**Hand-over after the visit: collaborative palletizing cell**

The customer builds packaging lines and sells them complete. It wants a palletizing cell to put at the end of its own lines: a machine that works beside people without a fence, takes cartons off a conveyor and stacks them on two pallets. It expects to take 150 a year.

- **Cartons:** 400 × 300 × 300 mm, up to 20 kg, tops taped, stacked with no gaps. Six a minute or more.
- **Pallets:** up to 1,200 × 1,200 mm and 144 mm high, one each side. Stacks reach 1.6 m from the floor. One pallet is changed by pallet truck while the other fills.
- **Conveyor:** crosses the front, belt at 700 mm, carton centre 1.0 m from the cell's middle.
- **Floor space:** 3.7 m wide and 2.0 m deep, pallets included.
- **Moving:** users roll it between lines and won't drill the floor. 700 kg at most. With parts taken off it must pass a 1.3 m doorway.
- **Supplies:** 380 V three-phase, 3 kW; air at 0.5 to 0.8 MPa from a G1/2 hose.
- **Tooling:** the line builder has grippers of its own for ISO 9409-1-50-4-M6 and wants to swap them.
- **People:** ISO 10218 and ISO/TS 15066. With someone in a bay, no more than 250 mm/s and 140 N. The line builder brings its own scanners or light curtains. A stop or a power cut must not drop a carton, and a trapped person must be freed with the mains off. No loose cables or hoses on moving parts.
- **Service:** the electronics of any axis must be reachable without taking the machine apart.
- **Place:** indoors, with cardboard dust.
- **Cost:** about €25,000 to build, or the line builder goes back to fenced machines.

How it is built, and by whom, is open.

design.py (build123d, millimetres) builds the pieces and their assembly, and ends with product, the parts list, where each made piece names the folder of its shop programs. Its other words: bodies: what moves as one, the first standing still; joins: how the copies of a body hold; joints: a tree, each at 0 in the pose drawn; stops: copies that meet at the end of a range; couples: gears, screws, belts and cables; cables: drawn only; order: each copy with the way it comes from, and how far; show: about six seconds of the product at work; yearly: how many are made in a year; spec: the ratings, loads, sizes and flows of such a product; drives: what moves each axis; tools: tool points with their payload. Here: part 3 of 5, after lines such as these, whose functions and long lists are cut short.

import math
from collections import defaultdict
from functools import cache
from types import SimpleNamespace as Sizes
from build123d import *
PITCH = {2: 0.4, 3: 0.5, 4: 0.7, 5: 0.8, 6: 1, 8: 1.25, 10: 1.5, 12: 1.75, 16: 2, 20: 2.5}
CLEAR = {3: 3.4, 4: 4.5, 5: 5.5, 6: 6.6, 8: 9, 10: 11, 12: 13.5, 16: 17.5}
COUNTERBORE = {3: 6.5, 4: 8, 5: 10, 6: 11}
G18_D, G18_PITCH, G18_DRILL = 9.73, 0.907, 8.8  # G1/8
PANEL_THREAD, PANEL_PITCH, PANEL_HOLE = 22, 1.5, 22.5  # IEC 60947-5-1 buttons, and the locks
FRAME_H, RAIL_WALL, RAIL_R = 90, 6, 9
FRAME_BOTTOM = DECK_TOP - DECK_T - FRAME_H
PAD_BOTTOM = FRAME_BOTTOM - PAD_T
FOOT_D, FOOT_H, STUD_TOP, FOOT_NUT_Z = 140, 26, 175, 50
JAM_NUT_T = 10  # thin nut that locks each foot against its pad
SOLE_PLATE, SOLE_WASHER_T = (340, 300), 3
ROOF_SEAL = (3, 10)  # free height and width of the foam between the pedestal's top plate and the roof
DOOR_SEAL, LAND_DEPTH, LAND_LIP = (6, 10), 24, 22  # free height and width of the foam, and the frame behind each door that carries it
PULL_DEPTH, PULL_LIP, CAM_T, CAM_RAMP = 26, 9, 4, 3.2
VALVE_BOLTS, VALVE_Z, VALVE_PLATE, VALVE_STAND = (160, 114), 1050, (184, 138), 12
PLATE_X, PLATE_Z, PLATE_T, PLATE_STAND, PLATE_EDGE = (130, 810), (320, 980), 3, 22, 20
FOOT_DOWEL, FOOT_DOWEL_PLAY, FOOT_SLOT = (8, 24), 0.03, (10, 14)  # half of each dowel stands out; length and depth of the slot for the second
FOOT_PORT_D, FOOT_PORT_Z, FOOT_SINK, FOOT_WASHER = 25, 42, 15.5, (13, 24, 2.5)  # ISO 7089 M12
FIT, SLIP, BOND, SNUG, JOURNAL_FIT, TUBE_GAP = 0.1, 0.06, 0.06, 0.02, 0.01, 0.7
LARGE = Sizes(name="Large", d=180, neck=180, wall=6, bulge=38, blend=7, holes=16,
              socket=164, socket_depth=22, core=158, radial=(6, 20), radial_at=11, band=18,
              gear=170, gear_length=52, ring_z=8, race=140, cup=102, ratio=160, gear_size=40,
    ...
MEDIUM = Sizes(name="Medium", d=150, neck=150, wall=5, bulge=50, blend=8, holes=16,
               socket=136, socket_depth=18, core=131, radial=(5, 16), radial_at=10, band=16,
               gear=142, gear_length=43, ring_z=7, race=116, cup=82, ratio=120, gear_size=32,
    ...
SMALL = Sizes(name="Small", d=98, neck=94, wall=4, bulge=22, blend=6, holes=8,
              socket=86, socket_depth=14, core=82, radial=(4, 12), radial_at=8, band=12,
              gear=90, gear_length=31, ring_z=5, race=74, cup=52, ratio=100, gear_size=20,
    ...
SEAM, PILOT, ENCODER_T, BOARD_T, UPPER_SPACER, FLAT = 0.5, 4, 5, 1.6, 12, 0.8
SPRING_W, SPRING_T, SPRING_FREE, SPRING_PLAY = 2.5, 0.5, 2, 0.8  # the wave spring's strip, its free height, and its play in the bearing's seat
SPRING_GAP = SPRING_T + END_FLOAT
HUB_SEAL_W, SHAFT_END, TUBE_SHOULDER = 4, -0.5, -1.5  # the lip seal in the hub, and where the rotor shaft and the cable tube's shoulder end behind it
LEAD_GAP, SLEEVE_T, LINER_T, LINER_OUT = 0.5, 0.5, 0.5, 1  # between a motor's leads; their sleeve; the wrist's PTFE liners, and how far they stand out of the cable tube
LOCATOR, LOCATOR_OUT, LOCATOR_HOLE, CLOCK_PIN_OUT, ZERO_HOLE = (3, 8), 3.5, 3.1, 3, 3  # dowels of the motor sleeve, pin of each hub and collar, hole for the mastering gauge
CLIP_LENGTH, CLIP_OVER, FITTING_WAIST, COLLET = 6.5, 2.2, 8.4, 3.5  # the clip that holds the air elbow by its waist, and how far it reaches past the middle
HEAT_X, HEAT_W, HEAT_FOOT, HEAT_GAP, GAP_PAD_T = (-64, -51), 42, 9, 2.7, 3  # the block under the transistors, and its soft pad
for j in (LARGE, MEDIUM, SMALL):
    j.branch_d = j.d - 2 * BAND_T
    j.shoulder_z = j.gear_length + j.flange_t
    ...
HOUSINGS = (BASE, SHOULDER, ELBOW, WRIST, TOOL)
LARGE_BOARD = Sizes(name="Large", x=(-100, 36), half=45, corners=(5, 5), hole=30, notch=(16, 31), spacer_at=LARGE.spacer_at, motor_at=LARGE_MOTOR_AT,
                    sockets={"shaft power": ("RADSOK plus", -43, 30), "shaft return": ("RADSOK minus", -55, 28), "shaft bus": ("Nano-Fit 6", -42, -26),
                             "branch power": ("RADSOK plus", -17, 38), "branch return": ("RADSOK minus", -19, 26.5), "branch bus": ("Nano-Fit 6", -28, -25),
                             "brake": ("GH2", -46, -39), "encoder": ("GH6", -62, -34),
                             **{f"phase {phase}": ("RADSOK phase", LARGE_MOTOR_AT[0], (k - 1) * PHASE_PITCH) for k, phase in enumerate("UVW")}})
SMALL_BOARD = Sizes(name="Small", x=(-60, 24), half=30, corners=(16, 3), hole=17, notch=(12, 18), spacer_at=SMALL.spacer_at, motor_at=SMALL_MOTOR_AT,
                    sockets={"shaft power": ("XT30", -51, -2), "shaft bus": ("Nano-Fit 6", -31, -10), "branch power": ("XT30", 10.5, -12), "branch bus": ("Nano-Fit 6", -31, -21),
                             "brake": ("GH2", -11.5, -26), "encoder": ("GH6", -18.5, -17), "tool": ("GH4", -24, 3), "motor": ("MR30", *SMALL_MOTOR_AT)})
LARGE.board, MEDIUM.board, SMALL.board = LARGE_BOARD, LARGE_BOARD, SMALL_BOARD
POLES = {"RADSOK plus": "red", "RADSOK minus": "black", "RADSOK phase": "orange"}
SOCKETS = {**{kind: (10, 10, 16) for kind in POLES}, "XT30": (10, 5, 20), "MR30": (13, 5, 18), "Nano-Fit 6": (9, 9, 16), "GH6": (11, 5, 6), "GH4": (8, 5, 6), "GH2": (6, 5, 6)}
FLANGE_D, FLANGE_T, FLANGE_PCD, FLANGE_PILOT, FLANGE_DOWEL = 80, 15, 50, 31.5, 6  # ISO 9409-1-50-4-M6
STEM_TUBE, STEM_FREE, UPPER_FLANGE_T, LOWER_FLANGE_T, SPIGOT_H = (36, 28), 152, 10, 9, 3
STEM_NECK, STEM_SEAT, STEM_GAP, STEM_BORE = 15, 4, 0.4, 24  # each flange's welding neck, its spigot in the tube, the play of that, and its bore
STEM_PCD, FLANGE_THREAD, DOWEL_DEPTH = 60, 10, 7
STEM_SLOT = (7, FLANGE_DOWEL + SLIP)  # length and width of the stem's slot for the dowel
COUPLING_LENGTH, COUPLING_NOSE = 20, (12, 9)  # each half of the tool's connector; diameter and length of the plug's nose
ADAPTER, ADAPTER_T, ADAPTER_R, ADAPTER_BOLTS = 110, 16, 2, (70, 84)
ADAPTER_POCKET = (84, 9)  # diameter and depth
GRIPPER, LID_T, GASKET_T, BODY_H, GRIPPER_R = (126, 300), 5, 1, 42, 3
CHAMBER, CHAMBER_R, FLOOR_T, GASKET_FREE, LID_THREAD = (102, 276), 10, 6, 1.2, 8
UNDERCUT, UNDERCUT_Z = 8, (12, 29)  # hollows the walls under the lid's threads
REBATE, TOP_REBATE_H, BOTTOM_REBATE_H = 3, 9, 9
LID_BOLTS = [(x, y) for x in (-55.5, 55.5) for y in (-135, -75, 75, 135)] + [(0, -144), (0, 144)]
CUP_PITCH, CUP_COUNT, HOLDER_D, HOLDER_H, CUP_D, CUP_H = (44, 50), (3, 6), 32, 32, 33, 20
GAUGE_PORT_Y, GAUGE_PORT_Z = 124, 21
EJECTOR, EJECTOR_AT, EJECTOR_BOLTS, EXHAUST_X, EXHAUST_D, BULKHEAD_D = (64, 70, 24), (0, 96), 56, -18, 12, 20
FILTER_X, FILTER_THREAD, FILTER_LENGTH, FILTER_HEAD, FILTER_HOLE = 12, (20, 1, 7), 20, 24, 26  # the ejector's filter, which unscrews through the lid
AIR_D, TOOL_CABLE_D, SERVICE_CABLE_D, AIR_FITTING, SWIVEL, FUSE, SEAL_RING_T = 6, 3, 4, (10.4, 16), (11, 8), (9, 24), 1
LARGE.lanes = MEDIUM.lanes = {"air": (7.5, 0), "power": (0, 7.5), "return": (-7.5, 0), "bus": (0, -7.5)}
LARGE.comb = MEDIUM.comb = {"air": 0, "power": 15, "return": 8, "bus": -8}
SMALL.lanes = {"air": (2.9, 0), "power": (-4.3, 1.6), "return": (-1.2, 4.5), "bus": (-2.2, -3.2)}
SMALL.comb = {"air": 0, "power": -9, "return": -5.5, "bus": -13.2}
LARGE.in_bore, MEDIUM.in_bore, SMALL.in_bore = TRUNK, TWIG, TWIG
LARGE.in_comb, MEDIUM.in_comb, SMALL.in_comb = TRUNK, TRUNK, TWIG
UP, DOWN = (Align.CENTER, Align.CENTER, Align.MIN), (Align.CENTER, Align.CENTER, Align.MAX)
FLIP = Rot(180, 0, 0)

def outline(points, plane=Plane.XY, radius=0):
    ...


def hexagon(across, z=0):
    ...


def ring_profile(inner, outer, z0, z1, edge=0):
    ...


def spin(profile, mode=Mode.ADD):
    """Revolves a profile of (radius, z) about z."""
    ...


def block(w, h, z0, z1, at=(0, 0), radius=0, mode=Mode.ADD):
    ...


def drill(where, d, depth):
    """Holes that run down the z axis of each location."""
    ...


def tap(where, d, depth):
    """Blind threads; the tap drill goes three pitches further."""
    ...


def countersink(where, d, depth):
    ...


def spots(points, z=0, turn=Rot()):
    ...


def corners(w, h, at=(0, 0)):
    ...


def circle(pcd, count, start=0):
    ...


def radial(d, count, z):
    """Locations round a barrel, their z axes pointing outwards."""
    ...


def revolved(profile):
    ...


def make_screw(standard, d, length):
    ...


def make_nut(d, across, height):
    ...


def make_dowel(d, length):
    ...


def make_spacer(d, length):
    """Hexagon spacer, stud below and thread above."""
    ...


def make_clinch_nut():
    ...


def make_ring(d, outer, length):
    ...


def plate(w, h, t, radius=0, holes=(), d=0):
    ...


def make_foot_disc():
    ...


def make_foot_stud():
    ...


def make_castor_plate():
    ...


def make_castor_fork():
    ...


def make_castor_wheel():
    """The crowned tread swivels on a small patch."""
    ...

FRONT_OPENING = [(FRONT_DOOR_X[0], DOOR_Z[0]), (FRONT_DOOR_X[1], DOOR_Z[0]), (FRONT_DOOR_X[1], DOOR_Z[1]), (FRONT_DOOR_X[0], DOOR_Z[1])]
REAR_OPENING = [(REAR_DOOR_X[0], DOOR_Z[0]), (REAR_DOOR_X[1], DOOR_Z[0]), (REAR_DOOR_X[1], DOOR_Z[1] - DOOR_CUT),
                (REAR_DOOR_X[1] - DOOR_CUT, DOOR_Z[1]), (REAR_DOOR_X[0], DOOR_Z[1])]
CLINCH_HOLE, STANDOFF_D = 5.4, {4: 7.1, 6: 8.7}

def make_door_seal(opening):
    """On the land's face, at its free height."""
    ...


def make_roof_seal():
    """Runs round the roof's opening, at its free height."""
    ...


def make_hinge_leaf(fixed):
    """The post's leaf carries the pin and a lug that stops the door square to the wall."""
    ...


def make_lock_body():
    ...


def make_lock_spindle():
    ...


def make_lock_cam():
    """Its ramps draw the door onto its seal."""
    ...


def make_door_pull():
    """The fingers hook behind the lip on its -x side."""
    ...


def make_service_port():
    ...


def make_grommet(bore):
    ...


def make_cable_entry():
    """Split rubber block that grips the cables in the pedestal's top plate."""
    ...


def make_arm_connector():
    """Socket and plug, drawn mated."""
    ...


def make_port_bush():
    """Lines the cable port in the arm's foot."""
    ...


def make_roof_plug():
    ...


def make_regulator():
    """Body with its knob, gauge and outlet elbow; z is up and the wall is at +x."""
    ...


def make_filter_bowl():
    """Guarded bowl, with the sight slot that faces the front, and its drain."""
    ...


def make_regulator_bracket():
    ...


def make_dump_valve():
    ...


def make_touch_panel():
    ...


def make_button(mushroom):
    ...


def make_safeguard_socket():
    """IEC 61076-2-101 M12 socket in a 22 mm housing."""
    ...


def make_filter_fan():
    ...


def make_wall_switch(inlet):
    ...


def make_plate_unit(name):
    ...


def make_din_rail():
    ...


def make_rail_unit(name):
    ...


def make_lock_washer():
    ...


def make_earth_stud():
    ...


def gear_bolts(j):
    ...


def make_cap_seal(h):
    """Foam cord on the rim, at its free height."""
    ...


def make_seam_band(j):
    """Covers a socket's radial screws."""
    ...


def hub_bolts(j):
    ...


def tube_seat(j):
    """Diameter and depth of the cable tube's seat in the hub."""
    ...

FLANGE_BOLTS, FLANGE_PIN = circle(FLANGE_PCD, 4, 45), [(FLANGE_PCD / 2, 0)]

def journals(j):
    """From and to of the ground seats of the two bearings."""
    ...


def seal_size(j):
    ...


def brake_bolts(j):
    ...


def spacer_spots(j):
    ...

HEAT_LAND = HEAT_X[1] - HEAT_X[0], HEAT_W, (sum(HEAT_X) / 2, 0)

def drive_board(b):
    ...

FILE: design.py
def make_large_drive_board():
    return drive_board(LARGE_BOARD)


def make_small_drive_board():
    return drive_board(SMALL_BOARD)


# ---------------------------------------------------------------- joints: bought units
def race(j, play):
    """The crossed roller raceway, from the output's side to the motor's."""
    r, middle, size = j.race / 2 + play, (j.ring_z + j.gear_length) / 2 - 2, j.gear_size / 12
    return [(r, middle - size), (r + size, middle), (r, middle + size)]


def oring_groove(size, z0, way):
    bore, cord = size
    spin(ring_profile(bore - 0.2 * cord, bore + 2.5 * cord, z0, z0 + way * 0.8 * cord), Mode.SUBTRACT)


def make_flexspline(j):
    """Hat-shaped flexspline on the outer ring of the crossed roller bearing."""
    r, cup, end = j.race / 2 + 0.03, j.cup / 2, j.gear_length
    with BuildPart() as part:
        spin([(r, j.ring_z), (j.gear / 2, j.ring_z, 0.5), (j.gear / 2, end), (j.race / 2, end), (j.race / 2, end - 2), (cup - 1, end - 2, 2), (cup - 1, 4), (cup, 4),
              (cup, end - 3, 1.4), (r, end - 3), *race(j, 0.03)[::-1]])
        oring_groove(j.flange_oring, end, -1)
        drill(spots(gear_bolts(j), end), CLEAR[j.gear_screw[0]], end)
    return part.part


def out_thread(j):
    return j.out_screw[1] - j.out_grip + 2


def make_circular_spline(j):
    """The rigid gear, which is also the inner ring of the crossed roller bearing."""
    r, teeth, end = j.race / 2, j.cup / 2 + 0.3, j.gear_length - 4
    with BuildPart() as part:
        spin([(teeth, 0, 0.5), (r, 0, 0.5), *race(j, 0), (r, end), (teeth + 2, end), (teeth + 2, j.cam_z[1]), (teeth, j.cam_z[1])])
        oring_groove(j.oring, 0, 1)
        drill(spots(hub_bolts(j), 0, FLIP), j.out_screw[0], out_thread(j))
    return part.part


def flat_bore(j, z0, z1):
    """Fills a bore out to the flat of the rotor shaft."""
    block(FLAT, 2 * math.sqrt(j.seat * FLAT), z0, z1, ((j.seat - FLAT) / 2 + 0.02, 0))


def cam_face(j):
    return j.circlip_z + j.circlip.t + 0.05


def puller_spots(j):
    return circle(j.seat + 2 * j.circlip.b + j.puller + 1, 2, 90)


def make_wave_generator(j):
    """Cam with its thin ball bearing. It is pushed on its ground seat up to the shoulder and kept by a circlip; two threads take a puller."""
    (z0, z1), r, face, recess = j.cam_z, j.cup / 2 - 1.05, cam_face(j), j.seat / 2 + j.circlip.b + j.puller + 1
    with BuildPart() as part:
        spin([(j.seat / 2, face), (recess, face), (recess, z0), (r, z0), (r, z1), (0.92 * r, z1), (0.92 * r, z1 - 2), (0.8 * r, z1 - 2), (0.8 * r, z1), (j.seat / 2, z1, 0.3)])
        flat_bore(j, face, z1 - 1.5)
        drill(spots(puller_spots(j), z1), j.puller, z1 - face)
    return part.part


def make_circlip(j):
    """DIN 471, as it sits in its groove."""
    c, ear = j.circlip, 0.7 * j.circlip.b
    eyes = [(-(c.groove / 2 + ear), side * (ear + 1)) for side in (-1, 1)]
    with BuildPart() as ring:
        with BuildSketch():
            with Locations((c.b / 5, 0)):
                Circle(c.groove / 2 + 0.8 * c.b)
            with Locations(*eyes):
                Circle(ear)
                Circle(c.b / 4, mode=Mode.SUBTRACT)
            Circle(c.groove / 2, mode=Mode.SUBTRACT)
            Rectangle(c.groove, 2.4, align=(Align.MAX, Align.CENTER), mode=Mode.SUBTRACT)
        extrude(amount=c.t)
    return ring.part


def make_lead_sleeve(j):
    """Lies flat round the leads, in the end shield's notch."""
    with BuildPart() as sleeve:
        with BuildSketch():
            for d, mode in ((j.lead_d + 2 * SLEEVE_T, Mode.ADD), (j.lead_d, Mode.SUBTRACT)):
                SlotCenterToCenter(2 * j.lead_x[-1], d, mode=mode) if j.leads > 1 else Circle(d / 2, mode=mode)
        extrude(amount=j.shield_t + PILOT)
    return sleeve.part


def make_liner(start):
    """Pressed into a wrist's cable tube down to that height; its flared end covers the turning rim."""
    r, end = SMALL.tube[1] / 2, SMALL.output_ring_z + ENCODER_T + 1
    return revolved([(r - LINER_T, start), (r + FIT, start, 0.3), (r + FIT, end), (r + 1, end), (r + 1, end + LINER_OUT), (r - LINER_T, end + LINER_OUT, 0.6)])


def make_oring(bore, cord):
    with BuildPart() as ring:
        Torus((bore + cord) / 2, cord / 2)
    return ring.part


def make_stator(j):
    outer, inner, turn = j.motor / 2, j.rotor / 2 + 0.5, j.end_turn
    return revolved([(inner + 1, -turn, 1.5), (outer - 2.5, -turn, 1.5), (outer - 2.5, 0), (outer, 0, 0.5), (outer, j.stack), (outer - 1.5, j.stack),
                     (outer - 1.5, j.stack + turn, 0.5), (inner + 1, j.stack + turn, 1.5), (inner + 1, j.stack), (inner, j.stack), (inner, 0), (inner + 1, 0)])


def make_rotor(j):
    return revolved(ring_profile(j.bearing[0] + 3 + BOND, j.rotor, 0, j.stack, 0.5))


def ball_track(j, play):
    """Where the rings part: the row of balls stands as a ridge in the inner ring's groove."""
    bore, outer, width = j.bearing
    r = (bore + 0.32 * (outer - bore)) / 2 + play
    return [(r, 0), (r, width / 2 - 0.7), (r - 0.5, width / 2 - 0.5), (r - 0.5, width / 2 + 0.5), (r, width / 2 + 0.7), (r, width)]


def make_inner_ring(j):
    return revolved([(j.bearing[0] / 2, 0, 0.3), *ball_track(j, 0), (j.bearing[0] / 2, j.bearing[2], 0.3)])


def make_outer_ring(j):
    return revolved([(j.bearing[1] / 2, 0, 0.3), (j.bearing[1] / 2, j.bearing[2], 0.3), *ball_track(j, 0.02)[::-1]])


def make_shaft_seal(bore, outer, width):
    return revolved([(bore / 2 + 1, 0), (outer / 2, 0), (outer / 2, width, 0.4), (outer / 2 - 1, width), (outer / 2 - 1, 1.2), (bore / 2 + 1.6, 1.2),
                     (bore / 2 + 1, width - 1), (bore / 2 - 0.2, width - 2)])


def make_wave_spring(j):
    """Lies in the bearing's seat and presses on its outer ring; drawn as the ring that its waves fill."""
    outer = j.bearing[1] - SPRING_PLAY
    return revolved(ring_profile(outer - 2 * SPRING_W, outer, 0, SPRING_GAP))


def brake_disc(j):
    """Radius of the hub, and radius, from and to of the friction disc."""
    return j.seat / 2 + 2.5, j.brake_pcd / 2 - 2.5, j.brake_length - 5, j.brake_length - 3


def make_brake(j):
    """Coil body, armature and cover plate; springs close it."""
    hub_r, r, z0, z1 = brake_disc(j)
    with BuildPart() as part:
        spin([(hub_r + 0.5, 0), (j.brake / 2, 0, 0.5), (j.brake / 2, j.brake_length, 0.5), (hub_r + 0.5, j.brake_length), (hub_r + 0.5, z1 + 0.05),
              (r + 0.3, z1 + 0.05), (r + 0.3, z0 - 0.05), (hub_r + 0.5, z0 - 0.05)])
        drill(spots(brake_bolts(j), j.brake_length), 3.2, j.brake_length)
    return part.part


def splines(j, play, z):
    hub_r, tooth = brake_disc(j)[0] - 0.1, 1.1
    with BuildSketch(Plane.XY.offset(z)) as sketch:
        Circle(hub_r - tooth + play)
        with PolarLocations(hub_r - tooth, 12, 15):
            Rectangle(2 * (tooth + play), j.seat / 10 + 2 * play)
    return sketch.sketch


def make_brake_hub(j):
    """Shut in between a shoulder of the rotor shaft and the encoder ring, and driven by the flat."""
    z0, z1 = journals(j)[1][1] - j.brake_z, j.motor_ring_z - j.brake_z - 0.1
    with BuildPart() as part:
        extrude(splines(j, 0, z0), z1 - z0)
        drill([Pos(0, 0, z1)], j.seat, z1 - z0)
        flat_bore(j, 4, z1)
    return part.part


def make_brake_disc(j):
    """Slides on the hub's splines: it centres itself in the open brake, follows wear, and takes none of the rotor's end float."""
    _, r, z0, z1 = brake_disc(j)
    with BuildPart() as part:
        spin(ring_profile(j.seat, 2 * r, z0, z1))
        extrude(splines(j, 0.05, z0), z1 - z0, mode=Mode.SUBTRACT)
    return part.part


def encoder_d(j):
    return j.bearing[0] + 9


def make_encoder_ring(j, seat):
    """Held by a set screw, so that it comes off when the joint is opened."""
    with BuildPart() as ring:
        spin(ring_profile(seat + SLIP, encoder_d(j), 0, ENCODER_T, 0.3))
        drill([Pos(encoder_d(j), 0, ENCODER_T / 2) * Rot(0, 90, 0)], j.ring_screw[0], encoder_d(j))
    return ring.part


def make_encoder_reader(j):
    """Reads the motor's ring below it and the output's ring above it."""
    with BuildPart() as reader:
        with BuildSketch():
            Circle(encoder_d(j) / 2 + 3)
            for x, y in spacer_spots(j)[:2]:
                SlotCenterToCenter(2 * math.hypot(x, y), 7, rotation=math.degrees(math.atan2(y, x)))
            Rectangle(7, j.board.notch[1] + 6, align=(Align.MAX, Align.MAX))
            Circle(j.tube[0] / 2 + 1.5, mode=Mode.SUBTRACT)
        extrude(amount=BOARD_T)
        drill(spots(spacer_spots(j), BOARD_T), 3.2, BOARD_T)
    return reader.part


def make_socket(kind):
    """A socket with its plug in it; the two cut corners are its key."""
    w, h, height = SOCKETS[kind]
    with BuildPart() as part:
        extrude(outline([(-w / 2, -h / 2), (w / 2, -h / 2, h / 4), (w / 2, h / 2, h / 4), (-w / 2, h / 2)]), height)
    return part.part


def make_air_elbow():
    """Rotary push-in elbow above each board, where the air tube parts when a board or joint is changed; its lower leg is the swivel's spindle."""
    (d, leg_length), (outer, length) = AIR_FITTING, SWIVEL
    mouth, foot = Pos(leg_length, 0, 0) * Rot(0, 90, 0), length - leg_length
    with BuildPart() as elbow:
        block(d + 0.6, d + 0.6, -d / 2 - 0.3, d / 2 + 0.3, radius=2)
        with Locations(mouth):
            Cylinder(FITTING_WAIST / 2, leg_length, align=DOWN)
            Cylinder(d / 2, COLLET, align=DOWN)
        spin([(0, 0), (0, foot - 3), (outer / 2 - 1.5, foot - 3), (outer / 2 - 1.5, foot - 1.5), (outer / 2 - 2.5, foot - 1.5), (outer / 2 - 2.5, 0)])
        drill([mouth], AIR_D, leg_length - 5)
        drill([mouth, Pos(0, 0, -leg_length) * FLIP], AIR_D - 2, leg_length + 2.5)
    return elbow.part


def make_air_swivel():
    """The elbow's collet on its ball bearing: it turns with the tube that comes up the bore, so that tube is never twisted."""
    (_, leg_length), (outer, length) = AIR_FITTING, SWIVEL
    r, top = outer / 2, length - leg_length
    return revolved([(AIR_D / 2, -leg_length), (r, -leg_length, 0.8), (r, top, 0.4), (r - 2.45, top), (r - 2.45, top - 1.45), (r - 1.45, top - 1.45),
                     (r - 1.45, top - 3.05), (AIR_D / 2, top - 3.05)])

# ---------------------------------------------------------------- gripper
def welding_neck(face, way):
    """From the bore out to a flange's face. The tube is butt-welded to the neck, well away from the screws; the spigot centres it and backs the weld."""
    (outer, inner), end = STEM_TUBE, face + way * STEM_NECK
    spigot, tip = (inner - STEM_GAP) / 2, end + way * STEM_SEAT
    return [(STEM_BORE / 2, tip, 0.3), (spigot, tip, 0.5), (spigot, end), (outer / 2, end, 0.6), (outer / 2, face, 1)]


def upper_flange_profile():
    """The spigot fits ISO 9409-1-50-4-M6."""
    spigot = (FLANGE_PILOT - SLIP) / 2
    return [*welding_neck(-UPPER_FLANGE_T, -1), (FLANGE_D / 2, -UPPER_FLANGE_T, 0.8), (FLANGE_D / 2, 0, 0.5), (spigot, 0), (spigot, SPIGOT_H, 0.5),
            (STEM_BORE / 2, SPIGOT_H, 0.5)]


def make_upper_stem_flange():
    """The spigot centres it, and the tool flange's dowel slips into a slot that points at the spigot."""
    with BuildPart() as part:
        spin(upper_flange_profile())
        drill(spots(FLANGE_BOLTS, -UPPER_FLANGE_T, FLIP), CLEAR[6], UPPER_FLANGE_T)
        drill(spots(FLANGE_BOLTS, -UPPER_FLANGE_T, FLIP), COUNTERBORE[6], 6)
        with BuildSketch(Pos(*FLANGE_PIN[0])):
            SlotOverall(*STEM_SLOT)
        extrude(amount=-UPPER_FLANGE_T, mode=Mode.SUBTRACT)
    return part.part


def lower_flange_profile():
    spigot = (FLANGE_PILOT - FIT) / 2
    return [(STEM_BORE / 2, -SPIGOT_H, 0.5), (spigot, -SPIGOT_H, 0.5), (spigot, 0), (FLANGE_D / 2, 0, 0.5), (FLANGE_D / 2, LOWER_FLANGE_T, 0.8),
            *welding_neck(LOWER_FLANGE_T, 1)[::-1]]


STEM_BOLTS = circle(STEM_PCD, 4)


def make_lower_stem_flange():
    with BuildPart() as part:
        spin(lower_flange_profile())
        drill(spots(STEM_BOLTS, LOWER_FLANGE_T), 6, LOWER_FLANGE_T)
    return part.part


def stem_profile():
    return ring_profile(*STEM_TUBE[::-1], 0, STEM_FREE - 2 * STEM_NECK, 0.6)


def make_stem_tube():
    return revolved(stem_profile())


def make_adapter():
    with BuildPart() as part:
        block(ADAPTER, ADAPTER, 0, ADAPTER_T, radius=ADAPTER_R)
        drill([Pos(0, 0, ADAPTER_T)], FLANGE_PILOT, ADAPTER_T)
        drill(spots(STEM_BOLTS, 0, FLIP), CLEAR[6], ADAPTER_T)
        drill([FLIP], *ADAPTER_POCKET)
        drill(spots(corners(*ADAPTER_BOLTS), 0, FLIP), 6, ADAPTER_T)
    return part.part


LID_PORTS = [(EXHAUST_X, EXHAUST_D), (FILTER_X, FILTER_HOLE)]
EJECTOR_SCREWS = [(EJECTOR_AT[0], EJECTOR_AT[1] + s * EJECTOR_BOLTS / 2) for s in (-1, 1)]


def make_gripper_lid():
    with BuildPart() as lid:
        block(*GRIPPER, 0, LID_T, radius=GRIPPER_R)
        countersink(spots(LID_BOLTS + EJECTOR_SCREWS, LID_T), 4, LID_T)
        drill(spots(corners(*ADAPTER_BOLTS), LID_T), CLEAR[6], LID_T)
        drill([Pos(0, 0, LID_T)], BULKHEAD_D, LID_T)
        for x, d in LID_PORTS:
            drill([Pos(*EJECTOR_AT) * Pos(x, 0, LID_T)], d, LID_T)
    return lid.part


def make_gripper_gasket():
    """Drawn at its free thickness."""
    with BuildPart() as gasket:
        block(GRIPPER[0] - 2 * REBATE, GRIPPER[1], 0, GASKET_FREE, radius=GRIPPER_R)
        block(CHAMBER[0], CHAMBER[1], 0, 2 * GASKET_T, radius=CHAMBER_R, mode=Mode.SUBTRACT)
        drill(spots(LID_BOLTS, 2 * GASKET_T), CLEAR[4], 2 * GASKET_T)
    return gasket.part


def make_ejector_gasket():
    """Seals the exhaust, the filter's port and the ejector's screws from the chamber; at its free thickness."""
    with BuildPart() as gasket:
        block(*EJECTOR[:2], 0, GASKET_FREE, radius=3)
        for x, d in LID_PORTS:
            drill([Pos(x, 0, GASKET_FREE)], d, GASKET_FREE)
        drill(spots([(0, -EJECTOR_BOLTS / 2), (0, EJECTOR_BOLTS / 2)], GASKET_FREE), CLEAR[4], GASKET_FREE)
    return gasket.part


CUP_SPOTS = [((i - (CUP_COUNT[0] - 1) / 2) * CUP_PITCH[0], (k - (CUP_COUNT[1] - 1) / 2) * CUP_PITCH[1]) for i in range(CUP_COUNT[0]) for k in range(CUP_COUNT[1])]
GAUGE_PORT = Pos(-GRIPPER[0] / 2, GAUGE_PORT_Y, GAUGE_PORT_Z) * Rot(0, -90, 0)


def make_gripper_body():
    with BuildPart() as body:
        block(*GRIPPER, 0, BODY_H)
        block(*CHAMBER, FLOOR_T, BODY_H, radius=CHAMBER_R, mode=Mode.SUBTRACT)
        block(CHAMBER[0] + 2 * UNDERCUT, CHAMBER[1] + 2 * UNDERCUT, *UNDERCUT_Z, radius=CHAMBER_R + UNDERCUT, mode=Mode.SUBTRACT)
        for side in (-1, 1):
            for z0, z1 in ((0, BOTTOM_REBATE_H), (BODY_H - TOP_REBATE_H, BODY_H)):
                block(2 * REBATE, GRIPPER[1], z0, z1, (side * GRIPPER[0] / 2, 0), mode=Mode.SUBTRACT)
        drill(spots(CUP_SPOTS, 0, FLIP), G18_D, FLOOR_T)
        drill([GAUGE_PORT], 5, (GRIPPER[0] - CHAMBER[0]) / 2 + 1)
        tap(spots(LID_BOLTS, BODY_H), 4, LID_THREAD)
    return body.part


def make_cup_holder():
    """G1/8 stud above, barb below, check valve inside."""
    with BuildPart() as holder:
        r = HOLDER_D / 2
        spin([(2, 6), (G18_D / 2, 6, 0.5), (G18_D / 2, 0), (10, 0), (10, -8), (r, -8, 3), (r, -HOLDER_H, 3), (5, -HOLDER_H),
              (5, -HOLDER_H - 3), (6, -HOLDER_H - 3), (4.5, -HOLDER_H - 6), (2, -HOLDER_H - 6)])
        extrude(hexagon(HOLDER_D - 2, 10), -2 * HOLDER_H, mode=Mode.INTERSECT)
    return holder.part


def make_suction_cup():
    r = CUP_D / 2
    return revolved([(5, 0), (9, 0), (9, -5), (r - 2, -8), (r - 2, -9.5), (9.5, -12.5), (r, 1 - CUP_H), (r, -CUP_H), (r - 1, -CUP_H), (7, -12.5),
                     (r - 4.5, -8.8), (6, -6), (6, -3), (5, -3)])


def make_ejector():
    """Hangs under the lid, sucks from the chamber through its filter and blows out through the lid."""
    (w, length, h), bore, level = EJECTOR, EXHAUST_D - 4, 6 - FILTER_LENGTH
    with BuildPart() as unit:
        block(w, length, -h, 0, radius=3)
        with Locations((EXHAUST_X, 0)):
            Cylinder(EXHAUST_D / 2 - 0.3, LID_T + 2, align=UP)
        drill([Pos(EXHAUST_X, 0, LID_T + 2)], bore, LID_T + FILTER_LENGTH)
        drill([Pos(FILTER_X, 0)], FILTER_THREAD[0], FILTER_LENGTH)
        drill([Pos(FILTER_X, 0)], bore + 2, h)
        drill([Pos(FILTER_X, 0, level) * Rot(0, 90, 0)], bore - 1, FILTER_X - EXHAUST_X)
        drill(spots([(0, -EJECTOR_BOLTS / 2), (0, EJECTOR_BOLTS / 2)]), 4, 10)
    return unit.part


def make_vacuum_filter():
    """Screw cap with the filter's cup, which keeps the dust; its mesh is drawn as open windows."""
    (d, _, length), top = FILTER_THREAD, LID_T + GASKET_T
    with BuildPart() as cartridge:
        spin([(0, top), (0, -length), (d / 2 - 4, -length), (d / 2 - 4, -FILTER_LENGTH), (d / 2 - 3, -FILTER_LENGTH), (d / 2 - 3, -length), (d / 2, -length, 0.5), (d / 2, 0),
              (FILTER_HEAD / 2, 0), (FILTER_HEAD / 2, top, 0.8)])
        drill(radial(d, 4, 6 - FILTER_LENGTH), 7, d / 2)
        extrude(hexagon(8, top), -5, mode=Mode.SUBTRACT)
    return cartridge.part


COUPLING_FACE = SPIGOT_H + 1 - FLANGE_T  # the floor of the tool flange's pilot, where the two halves meet
AIR_PORT = SMALL.lanes["air"]


def make_tool_socket():
    """Sits in the mouth of J5's cable tube, behind the flange's pilot, and shuts the air off when the tool is away."""
    r, (nose, depth), mouth = (SMALL.tube[1] + FIT) / 2, COUPLING_NOSE, tube_seat(SMALL)[1] - COUPLING_FACE
    with BuildPart() as part:
        spin([(0, depth + 0.3), ((nose + FIT) / 2, depth + 0.3), ((nose + FIT) / 2, 0, 0.5), (r + 0.8, 0), (r + 0.8, mouth), (r, mouth), (r, COUPLING_LENGTH, 0.5), (0, COUPLING_LENGTH)])
        drill([Pos(*AIR_PORT, COUPLING_LENGTH)], AIR_D - 2, COUPLING_LENGTH)
    return part.part


def make_tool_plug():
    """Sits in the stem's spigot, and mates as the pilot and the dowel lead the gripper home."""
    r, (nose, length), rim = (STEM_BORE + FIT) / 2, COUPLING_NOSE, SPIGOT_H - FLANGE_T - COUPLING_FACE
    with BuildPart() as part:
        spin([(0, -COUPLING_LENGTH), (r, -COUPLING_LENGTH, 0.5), (r, rim), (r + 2, rim), (r + 2, -0.2), (nose / 2, -0.2), (nose / 2, length, 0.8), (0, length)])
        drill([Pos(*AIR_PORT, length)], AIR_D - 2, COUPLING_LENGTH + length)
    return part.part


def make_bulkhead():
    """Seals the air tube and the tool cable into the chamber."""
    r = BULKHEAD_D / 2
    with BuildPart() as seal:
        spin([(0, -1.5), (r + 0.8, -1.5), (r + 1.8, 0), (r + 0.6, 0), (r + 0.6, LID_T), (r + 2.5, LID_T), (r + 2.5, LID_T + 1.5), (0, LID_T + 1.5)])
        for (x, y), d in (((3.5, 0), AIR_D), ((-3.5, 0), TOOL_CABLE_D)):
            drill([Pos(x, y, LID_T + 2)], d, LID_T + 4)
    return seal.part


# ---------------------------------------------------------------- the list of pieces
BLACK, GREY, SILVER, GLOSS_BLACK, BRIGHT, ZINC, PLASTIC = "#1b1b1d paint", "#c3c5c8 paint", "#c8cacd paint", "#18181a paint", "aluminium", "zinc steel", "black plastic"
S235, DC01, GALVANISED, A356, AL6061, AL7075 = "mild steel S235", "steel DC01", "galvanised steel DX51D", "aluminium A356", "aluminium 6061-T6", "aluminium 7075-T6"
PIECES, MAKERS, PLACES, BODIES, JOINS, ORDER = {}, {}, defaultdict(list), defaultdict(list, frame=[]), [], []


def made(material, finish, *names):
    for name in names:
        folder = name.lower().replace(" ", "_")
        PIECES[name], MAKERS[name] = {"folder": folder, "material": material, "finish": finish}, globals()["make_" + folder]


def bought(name, sold_as, maker, *sizes, **facts):
    PIECES[name], MAKERS[name] = {"bought": sold_as, **facts}, lambda: maker(*sizes)
    return name


def thread(male, d, start, end, pitch=None):
    return {"male": male, "d": d, "pitch": pitch or PITCH[d], "from": list(start), "to": list(end)}


def screw(standard, d, length, black=False):
    kind = {"ISO4762": "cap screw", "ISO7380": "button screw", "ISO10642": "countersunk screw", "ISO4026": "set screw"}[standard]
    name = f"{'Black ' + kind if black else kind.capitalize()} M{d}x{length}"
    return bought(name, f"{standard} M{d}x{length}", make_screw, standard, d, length, **({"finish": "blackened steel"} if black else {}))


def spacer(d, length):
    return bought(f"Spacer M{d}x{length:g}", f"hexagon spacer M{d} x {length:g}, male-female", make_spacer, d, length, material="brass C360", finish="nickel",
                  threads=[thread(True, d, (0, 0, 0), (0, 0, -2 * d)), thread(False, d, (0, 0, length), (0, 0, length - 2.5 * d))])


made(S235, BLACK, "Deck", "Crossbar", "Rail", "Cross member", "Front apron", "Side skirt", "Rear skirt", "Crossbar cap", "Foot pad", "Castor pad",
     "Outrigger", "Outrigger cap", "Splice plate", "Lower splice plate", "Splice pad", "Column", "Sole plate", "Gusset", "Top plate")
made(DC01, GREY, "Door wall", "Far wall", "Front wall", "Hood", "Front door", "Rear door", "Hatch cover", "Front door land", "Rear door land")
made(DC01, BLACK, "Roof box")
made(GALVANISED, ZINC, "Mounting plate", "Valve plate")
made(A356, SILVER, "Arm foot", "Forearm elbow", *(f"{h.name} housing" for h in HOUSINGS))  # in temper T6
made("ABS", "#1d1d1f plastic", *(f"{h.name} cap" for h in HOUSINGS))
made(AL6061, GLOSS_BLACK, "Shoulder collar", "Elbow collar", "Forearm collar", "Wrist collar", "Upper arm tube", "Forearm tube")
made(AL6061, BRIGHT, "Upper stem flange", "Lower stem flange", "Stem tube", "Adapter", "Gripper lid", "Gripper body")
made(AL7075, BRIGHT, "Tool flange")
made("rubber NBR", "black rubber", "Gripper gasket", "Ejector gasket", "Hatch gasket")
made("FR4", "green", "Large drive board", "Small drive board")
made(AL6061, BRIGHT, "Large heat block", "Medium heat block")
made("PA12", PLASTIC, "Large cable bridge", "Medium cable bridge", "Small cable bridge")

# Ratings and grams of each size's bought units: motor, stator, rotor, reducer, brake
UNITS = {"Large": ("48 V 2 kW 6 Nm 3150 rpm, three leads of 6 mm2", 1750, 480, 5100, "8 Nm", 850), "Medium": ("48 V 0.9 kW 3.5 Nm 2500 rpm, three leads of 4 mm2", 950, 270, 2900, "5 Nm", 480),
         "Small": ("48 V 380 W 0.9 Nm 4000 rpm, lead 3 x 1 mm2", 240, 70, 810, "1.2 Nm", 130)}
BASE_BRAKE = "2 Nm"  # J1 holds no weight: the large brake with a light set of springs, which cannot snatch the carton off


def buy_brake(n, j, holding, grams):
    brake = f"spring-applied brake 24 V {holding}, {j.brake} mm, with splined hub"
    bought(f"{n} brake", brake, make_brake, j, grams=round(0.88 * grams), material="mild steel S235", finish=ZINC)
    bought(f"{n} brake disc", brake, make_brake_disc, j, grams=round(0.04 * grams), material="steel C45", finish="blackened steel")
    bought(f"{n} brake hub", brake, make_brake_hub, j, grams=round(0.08 * grams), material="steel C45", finish="steel")


buy_brake("Base", LARGE, BASE_BRAKE, UNITS["Large"][-1])
for j in (LARGE, MEDIUM, SMALL):
    n, (rating, stator_g, rotor_g, gear_g, holding, brake_g) = j.name, UNITS[j.name]
    made(AL7075, BRIGHT, f"{n} hub")
    made(AL6061, BRIGHT, f"{n} motor sleeve", f"{n} end shield", f"{n} cable tube")
    made("alloy steel 42CrMo4", "steel", f"{n} rotor shaft")
    gear = f"strain wave reducer size {j.gear_size} {j.ratio}:1, hat type with crossed roller bearing"
    steel = dict(material="bearing steel 100Cr6", finish="steel")
    bought(f"{n} flexspline", gear, make_flexspline, j, grams=round(0.42 * gear_g), **steel)
    bought(f"{n} circular spline", gear, make_circular_spline, j, grams=round(0.44 * gear_g), **steel,
           threads=[thread(False, j.out_screw[0], (x, y, 0), (x, y, out_thread(j))) for x, y in hub_bolts(j)])
    bought(f"{n} wave generator", gear, make_wave_generator, j, grams=round(0.14 * gear_g), **steel,
           threads=[thread(False, j.puller, (x, y, cam_face(j)), (x, y, j.cam_z[1])) for x, y in puller_spots(j)])
    bought(f"{n} circlip", f"circlip DIN 471 {j.seat} x {j.circlip.t}", make_circlip, j, material="spring steel", finish="blackened steel", flexible=True)
    motor = f"frameless motor {j.motor} mm {rating}"
    bought(f"{n} stator", motor, make_stator, j, grams=stator_g, material="electrical steel M270-35A", finish="copper")
    bought(f"{n} rotor", motor, make_rotor, j, grams=rotor_g, material="steel C45", finish="blackened steel")
    bearing = "BEARING 6805" if j is SMALL else "deep groove ball bearing {} {} x {} x {}".format(j.bearing_name, *j.bearing)
    bought(f"{n} bearing inner ring", bearing, make_inner_ring, j, **steel)
    bought(f"{n} bearing outer ring", bearing, make_outer_ring, j, **steel)
    for use, size in (("shaft", seal_size(j)), ("hub", (*j.hub_seal, HUB_SEAL_W))):
        bought(f"{n} {use} seal", "radial shaft seal {} x {} x {}".format(*size), make_shaft_seal, *size, material="rubber FKM", finish="brown rubber")
    bought(f"{n} wave spring", f"wave spring for a {j.bearing[1]} mm bearing, {j.waves} waves, strip {SPRING_W} x {SPRING_T}, {SPRING_FREE} mm free", make_wave_spring, j,
           material="spring steel", finish="steel", grams=j.gear_size // 20)
    for use, size in (("O-ring", j.oring), ("flange O-ring", j.flange_oring)):
        bought(f"{n} {use}", "ORING {}x{}".format(*size), make_oring, *size, material="rubber NBR")
    buy_brake(n, j, holding, brake_g)
    for use, seat, bits in (("motor", j.ring_seat, "17 bit"), ("output", tube_seat(j)[0], "20 bit absolute")):
        bought(f"{n} {use} encoder ring", f"magnetic encoder ring {encoder_d(j)} mm, {bits}", make_encoder_ring, j, seat, material="stainless steel 430", finish="blackened steel",
               threads=[thread(False, j.ring_screw[0], (encoder_d(j) / 2, 0, ENCODER_T / 2), (seat / 2, 0, ENCODER_T / 2))])
    bought(f"{n} clocking pin", f"ISO2338 {j.radial[0]}x{2 * j.radial[0]}", make_dowel, j.radial[0], 2 * j.radial[0])
    bought(f"{n} encoder reader", f"two-sided encoder reader 3.3 V for {encoder_d(j)} mm rings", make_encoder_reader, j, material="FR4", finish="blue plastic")
    bought(f"{n} lead sleeve", f"silicone sleeving {round(j.lead_d + 4 * j.lead_x[-1] / math.pi)} x {SLEEVE_T}", make_lead_sleeve, j, material="rubber silicone", finish="black rubber")
    bought(f"{n} seam band", f"self-adhesive cover tape {j.band} x 1, silver", make_seam_band, j, material="TPE", finish="#c8cacd plastic")
for h in HOUSINGS:
    bought(f"{h.name} cap seal", "EPDM foam sealing cord 1.7 x 1.4", make_cap_seal, h, material="foam", finish="black rubber")
for kind in SOCKETS:
    sold_as = f"single-pole board connector RADSOK 3.6 mm, 70 A, {POLES[kind]} key, with latching crimp plug" if kind in POLES else f"keyed board connector {kind} with plug"
    bought(f"Socket {kind}", sold_as, make_socket, kind, material="PA6", finish=POLES.get(kind, "yellow" if kind in ("XT30", "MR30") else "white") + " plastic")
for name, start in (("Wrist", tube_seat(SMALL)[1]), ("Tool", COUPLING_FACE + COUPLING_LENGTH)):
    bought(f"{name} liner", f"PTFE tube {SMALL.tube[1] + 2 * FIT:g} x {LINER_T + FIT:g}, one end flared", make_liner, start, material="PTFE", finish="white plastic")

FOOT, CASTOR, HINGE, LOCK, FILTER = "levelling foot M20 x 150, 140 mm disc, 20 kN", "swivel castor 80 mm, crowned tread, 35 mm trail, 250 kg", "surface hinge 44 x 44 with 90 degree stop", "quarter-turn lock 22 mm with detent", "filter-regulator G1/2, 1 MPa, with gauge"
bought("Foot disc", FOOT, make_foot_disc, material="PA6-GF30", finish=PLASTIC)
bought("Foot stud", FOOT, make_foot_stud, material="steel C45", finish=ZINC, threads=[thread(True, 20, (0, 0, FOOT_NUT_Z), (0, 0, STUD_TOP))])
bought("Foot nut", "ISO4032 M20", make_nut, 20, 30, 18)
bought("Foot lock nut", "ISO4035 M20", make_nut, 20, 30, JAM_NUT_T)
bought("Castor plate", CASTOR, make_castor_plate, material=S235, finish=ZINC)
bought("Castor fork", CASTOR, make_castor_fork, material=S235, finish=ZINC)
bought("Castor wheel", CASTOR, make_castor_wheel, material="PA6", finish=PLASTIC)
bought("Hinge post leaf", HINGE, make_hinge_leaf, True, material="zinc", finish="chrome")
bought("Hinge door leaf", HINGE, make_hinge_leaf, False, material="zinc", finish="chrome")
bought("Clinch nut", "CLINCH M4", make_clinch_nut)
bought("Plate standoff", f"STANDOFF M6x{PLATE_STAND}", make_ring, 6, STANDOFF_D[6], PLATE_STAND)
bought("Valve standoff", f"STANDOFF M4x{VALVE_STAND}", make_ring, 4, STANDOFF_D[4], VALVE_STAND)
PANEL_MALE = [thread(True, PANEL_THREAD, (0, 0, 0), (0, 0, -14), PANEL_PITCH)]
bought("Lock body", LOCK, make_lock_body, material="zinc", finish="chrome", threads=PANEL_MALE)
bought("Lock spindle", LOCK, make_lock_spindle, material="zinc", finish="chrome", threads=[thread(False, 6, (0, 0, 0.2 - LAND_DEPTH - CAM_T), (0, 0, 12.2 - LAND_DEPTH - CAM_T))])
bought("Lock cam", "cam 38 mm for a quarter-turn lock", make_lock_cam, material=S235, finish=ZINC)
bought("Panel nut", "panel nut M22 x 1.5", make_nut, PANEL_THREAD, 27, 5, material="brass C360", finish="nickel", threads=[thread(False, PANEL_THREAD, (0, 0, 0), (0, 0, 5), PANEL_PITCH)])
bought("Door pull", "snap-in recessed pull 35 x 100 with finger lip", make_door_pull, material="ABS", finish=PLASTIC)
bought("Front door seal", "EPDM foam hollow D-profile {} x {}".format(*DOOR_SEAL), make_door_seal, FRONT_OPENING, material="foam", finish="black rubber")
bought("Rear door seal", "EPDM foam hollow D-profile {} x {}".format(*DOOR_SEAL), make_door_seal, REAR_OPENING, material="foam", finish="black rubber")
bought("Roof seal", "self-adhesive EPDM foam strip {} x {}".format(*ROOF_SEAL), make_roof_seal, material="foam", finish="black rubber")
bought("Grommet", "rubber grommet for a 20 mm hole", make_grommet, 8, material="rubber EPDM", finish="black rubber")
bought("Blind grommet", "closed rubber grommet for a 20 mm hole", make_grommet, 0, material="rubber EPDM", finish="black rubber")
bought("Cable entry", "split cable entry grommet with strain relief, five ways, for a 50 mm hole", make_cable_entry, material="rubber EPDM", finish="black rubber")
bought("Arm connector", "hybrid connector with plug: two poles 48 V 70 A, six of 5 A and a 6 mm air coupling", make_arm_connector, grams=120, material="PA6 V0", finish=PLASTIC)
bought("Port bush", "cable bush for a 25 mm hole", make_port_bush, material="TPE", finish="black rubber")
bought("Dark roof plug", "snap-in blanking plug 28 mm, black", make_roof_plug, material="PA6", finish=PLASTIC)
bought("Light roof plug", "snap-in blanking plug 28 mm, grey", make_roof_plug, material="PA6", finish="#dcdcde plastic")
bought("Service port", "snap-in RJ45 panel socket", make_service_port, material="PA6", finish=PLASTIC)
bought("Regulator", FILTER, make_regulator, grams=420, material="aluminium A380", finish=BLACK)
bought("Filter bowl", FILTER, make_filter_bowl, grams=110, material="aluminium A380", finish="#e4e5e7 paint")
bought("Regulator bracket", FILTER, make_regulator_bracket, material=DC01, finish=ZINC)
bought("Dump valve", "3/2 solenoid dump valve G1/4, bistable, 24 V 3 W", make_dump_valve, grams=320, material="aluminium A380", finish=BRIGHT)
bought("Touch panel", "touch panel 10.1 inch, 24 V 12 W", make_touch_panel, grams=1100, material="PC-ABS V0", finish=PLASTIC)
for name, colour in (("Start", "green"), ("Pause", "yellow"), ("Reset", "blue")):
    bought(f"{name} button", f"push button 22 mm, 24 V, {colour}", make_button, False, grams=40, material="PA6 V0", finish=f"{colour} plastic", threads=PANEL_MALE)
bought("Release button", "key-operated hold-to-run push button 22 mm, 24 V 4 A", make_button, False, grams=70, material="PA6 V0", finish=PLASTIC, threads=PANEL_MALE)
bought("Emergency stop", "emergency stop button 22 mm, 24 V, two NC contacts", make_button, True, grams=60, material="PA6 V0", finish="red plastic", threads=PANEL_MALE)
bought("Safeguard socket", "panel socket M12, eight poles, 24 V, for a 22 mm hole", make_safeguard_socket, grams=30, material="PA6 V0", finish="yellow plastic", threads=PANEL_MALE)
bought("Filter fan", "filter fan 120 mm, 24 V 5 W", make_filter_fan, grams=380, material="ABS V0", finish="#b4b6b9 plastic")
bought("Isolator", "main isolator switch, three poles, 400 V 25 A", make_wall_switch, False, grams=220, material="PA6 V0", finish="red plastic")
bought("Mains inlet", "CEE inlet 3P+N+E, 400 V 16 A, with earth", make_wall_switch, True, grams=170, material="PA6 V0", finish="red plastic")
bought("DIN rail", "top hat rail 35 x 7.5, EN 60715", make_din_rail, material=GALVANISED, finish=ZINC)
bought("Earth stud", "weld stud M6 x 14", make_earth_stud, material=S235, finish="copper", threads=[thread(True, 6, (0, 0, 1.5), (0, 0, 14))])
bought("Earth washer", "toothed lock washer DIN 6798 A 6.4", make_lock_washer, material="spring steel", finish=ZINC)
bought("Earth nut", "ISO4032 M6", make_nut, 6, 10, 5.2)
for name, sold_as, grams in (("Drive supply", "enclosed power supply 380 V three-phase to 48 V 63 A, 3 kW", 7500), ("Robot controller", "enclosed motion controller 24 V 40 W with CAN, 32 inputs and 32 outputs", 1900),
                             ("Mains filter", "enclosed three-phase EMC filter 400 V 10 A", 900), ("Brake chopper", "enclosed brake chopper 48 V with resistor 200 W and thermal cut-out", 850),
                             ("Link buffer", "enclosed supercapacitor buffer module 48 V 40 A, 1.5 kJ, fused", 1100),
                             ("Drive battery", "enclosed lithium-ion back-up module 48 V 20 A, 2.5 Ah, fused, with 1 A charger", 1300)):
    bought(name, sold_as, make_plate_unit, name, grams=grams, material="aluminium 5052-H32", finish=BRIGHT)
for name, sold_as, grams, colour in (("Terminal block", "rail terminal block 24 V, 12 ways, fused", 160, "grey"), ("Safety controller", "two-channel safety controller 24 V, PL d, with two safeguard inputs, contactor feedback, delayed outputs and safe CAN", 300, "yellow"),
                                     ("Contactor", "DC contactor 48 V 80 A, coil 24 V, with a 6 A auxiliary contact and a mirror contact", 480, "dark grey"), ("Control supply", "rail power supply 380 V to 24 V 10 A", 1000, "blue"),
                                     ("Drive breaker", "DC circuit breaker (fuse) 80 V C40", 180, "white"), ("Inrush limiter", "DC inrush current limiter 48 V 63 A, precharge at 5 A", 220, "grey"),
                                     ("Back-up supply", "enclosed uninterruptible power supply 24 V 10 A, 15 minutes, with mains-fail contact", 1800, "blue"),
                                     ("Breaker", "three-pole circuit breaker (fuse) 400 V C10", 330, "white"), ("Earth terminal", "rail earth terminal, 6 ways", 110, "green")):
    bought(name, sold_as + ", clips on a 35 mm rail", make_rail_unit, name, grams=grams, material="PA6 V0", finish=f"{colour} plastic")
bought("Sole washer", "ISO7089 M16", make_ring, 17, 30, SOLE_WASHER_T)
bought("Foot washer", "ISO7089 M12", make_ring, *FOOT_WASHER)
bought("Sleeve dowel", "ISO2338 {}x{}".format(*LOCATOR), make_dowel, *LOCATOR)
bought("Gap pad", f"self-adhesive thermal gap pad {GAP_PAD_T} mm, 5 W/mK", plate, *HEAT_LAND[:2], GAP_PAD_T, material="rubber silicone", finish="grey rubber")
for d in (5, 6):
    bought(f"Sealing ring M{d}", f"bonded sealing ring M{d}, steel with an NBR lip", make_ring, d + 0.1, 2 * d - 1, SEAL_RING_T, material=S235, finish=ZINC)
ROTARY, COUPLING = "rotary push-in elbow with ball-bearing swivel, for 6 mm tube, 1 MPa", "blind-mate tool connector: four poles 24 V 2 A and a self-sealing 6 mm air coupling"
bought("Air elbow", ROTARY, make_air_elbow, grams=4, material="POM", finish="white plastic")
bought("Air swivel", ROTARY, make_air_swivel, grams=5, material="brass C360", finish="nickel")
bought("Tool socket", COUPLING + ", socket", make_tool_socket, grams=8, material="PBT-GF30", finish=PLASTIC)
bought("Tool plug", COUPLING + ", plug", make_tool_plug, grams=15, material="PBT-GF30", finish=PLASTIC)
bought("Wrist fuse", "in-line fuse 58 V 15 A in its sleeve", revolved, ring_profile(0, FUSE[0], 0, FUSE[1]), grams=6, material="PA6 V0", finish=PLASTIC)
bought("Foot dowel", "ISO2338 {}x{}".format(*FOOT_DOWEL), make_dowel, *FOOT_DOWEL)
bought("Flange dowel", "ISO2338 6x12", make_dowel, 6, 12)
bought("Cup holder", "suction cup holder G1/8 with sealing ring and check valve", make_cup_holder, grams=28, material=AL6061, finish="#77787b paint",
       threads=[thread(True, G18_D, (0, 0, 0), (0, 0, 6), G18_PITCH)])
bought("Suction cup", "bellows suction cup 33 mm", make_suction_cup, material="rubber NBR", finish="dark grey rubber")
bought("Ejector", "compact vacuum ejector with non-return valve, normally open suction valve and blow-off valve 24 V 2 W, vacuum switch and CANopen", make_ejector, grams=160, material=AL6061, finish=BLACK,
       threads=[thread(False, 4, (0, s * EJECTOR_BOLTS / 2, 0), (0, s * EJECTOR_BOLTS / 2, -10)) for s in (-1, 1)]
       + [thread(False, FILTER_THREAD[0], (FILTER_X, 0, 0), (FILTER_X, 0, -FILTER_THREAD[2] - 2), FILTER_THREAD[1])])
bought("Vacuum filter", "screw-in vacuum filter cartridge M20 x 1, 50 um, with sealing ring", make_vacuum_filter, grams=9, material="POM", finish=PLASTIC,
       threads=[thread(True, FILTER_THREAD[0], (0, 0, 0), (0, 0, -FILTER_THREAD[2]), FILTER_THREAD[1])])
bought("Bulkhead seal", "two-way cable grommet for a 20 mm hole", make_bulkhead, material="rubber NBR", finish="black rubber")


# ---------------------------------------------------------------- places, joins and order of assembly
def point(place, *at):
    return [round(v, 3) for v in (place * Pos(*at)).position]


def way(place, *towards):
    return [round(b - a, 5) + 0 for a, b in zip(place.position, (place * Pos(*towards)).position)]


def book(piece, body, place):
    PLACES[piece].append(place)
    BODIES[body].append(f"{piece}-{len(PLACES[piece])}")
    return BODIES[body][-1]


def join(copy, how, *others):
    JOINS.extend([copy, other, how] for other in others)


def put(steps, piece, body, where, side=(0, 0, 1), travel=40, **joined):
    """Fits copies that come from that side of their own frame, and joins each to what is named."""
    names, lots = [], defaultdict(list)
    for place in where if isinstance(where, list) else [where]:
        names.append(book(piece, body, place))
        lots[tuple(way(place, *side))].append(names[-1])
        for how, others in joined.items():
            join(names[-1], how, *([others] if isinstance(others, str) else others))
    steps += [{"put": lot, "from": list(towards), "travel": travel} for towards, lot in lots.items()]
    return names if isinstance(where, list) else names[0]


def put_unit(steps, parts, place, side=(0, 0, 1), travel=40):
    """Fits the parts of one bought unit together: (piece, body) or (piece, body, its own place)."""
    names = [book(piece, body, place * own[0] if own else place) for piece, body, *own in parts]
    steps.append({"put": names, "from": way(place, *side), "travel": travel})
    return names


def screws(steps, body, standard, d, length, where, black=False):
    return put(steps, screw(standard, d, length, black), body, where, travel=length + 3)


def by_path(steps, *moves):
    """Gives the last step its whole way out."""
    steps[-1] = {"put": steps[-1]["put"], "path": [[round(v, 2) for v in move] for move in moves if any(move)]}


def group(name):
    ORDER.append({"group": name, "steps": []})
    return ORDER[-1]["steps"]

def done(name):
    """Groups are listed when they are finished, so that each follows those that go into it."""
    entry = next(e for e in ORDER if e.get("group") == name)
    ORDER.remove(entry)
    ORDER.append(entry)


def bring(steps, name, towards, travel):
    done(name)
    steps.append({"put": ["@" + name], "from": list(towards), "travel": travel})


JOINTS, STOPS, COUPLES, DRIVES = [], [], [], []


def hinge(name, fixed, moving, place, **more):
    JOINTS.append({"name": name, "type": "hinge", "on": fixed, "moves": moving, "at": point(place, 0, 0, 0), "axis": way(place, 0, 0, 1), **more})


BELOW, ALONG_X, ALONG_Y = (0, 0, -1), (1, 0, 0), (0, 1, 0)
FRAME_MID = FRAME_BOTTOM + FRAME_H / 2


def fit_foot(steps, x, y):
    """The foot is set by its thread and held by the lock nut; it is listed as fixed."""
    unit = f"foot {len(PLACES['Foot disc']) + 1}"
    own = group(unit)
    put_unit(own, [("Foot disc", "frame"), ("Foot stud", "frame")], Pos(x, y, 0))
    put(own, "Foot nut", "frame", Pos(x, y, FOOT_NUT_Z), travel=STUD_TOP - FOOT_NUT_Z + 2)
    put(own, "Foot lock nut", "frame", Pos(x, y, PAD_BOTTOM - JAM_NUT_T), travel=STUD_TOP - PAD_BOTTOM + JAM_NUT_T + 2)
    bring(steps, unit, BELOW, STUD_TOP - PAD_BOTTOM + 3)
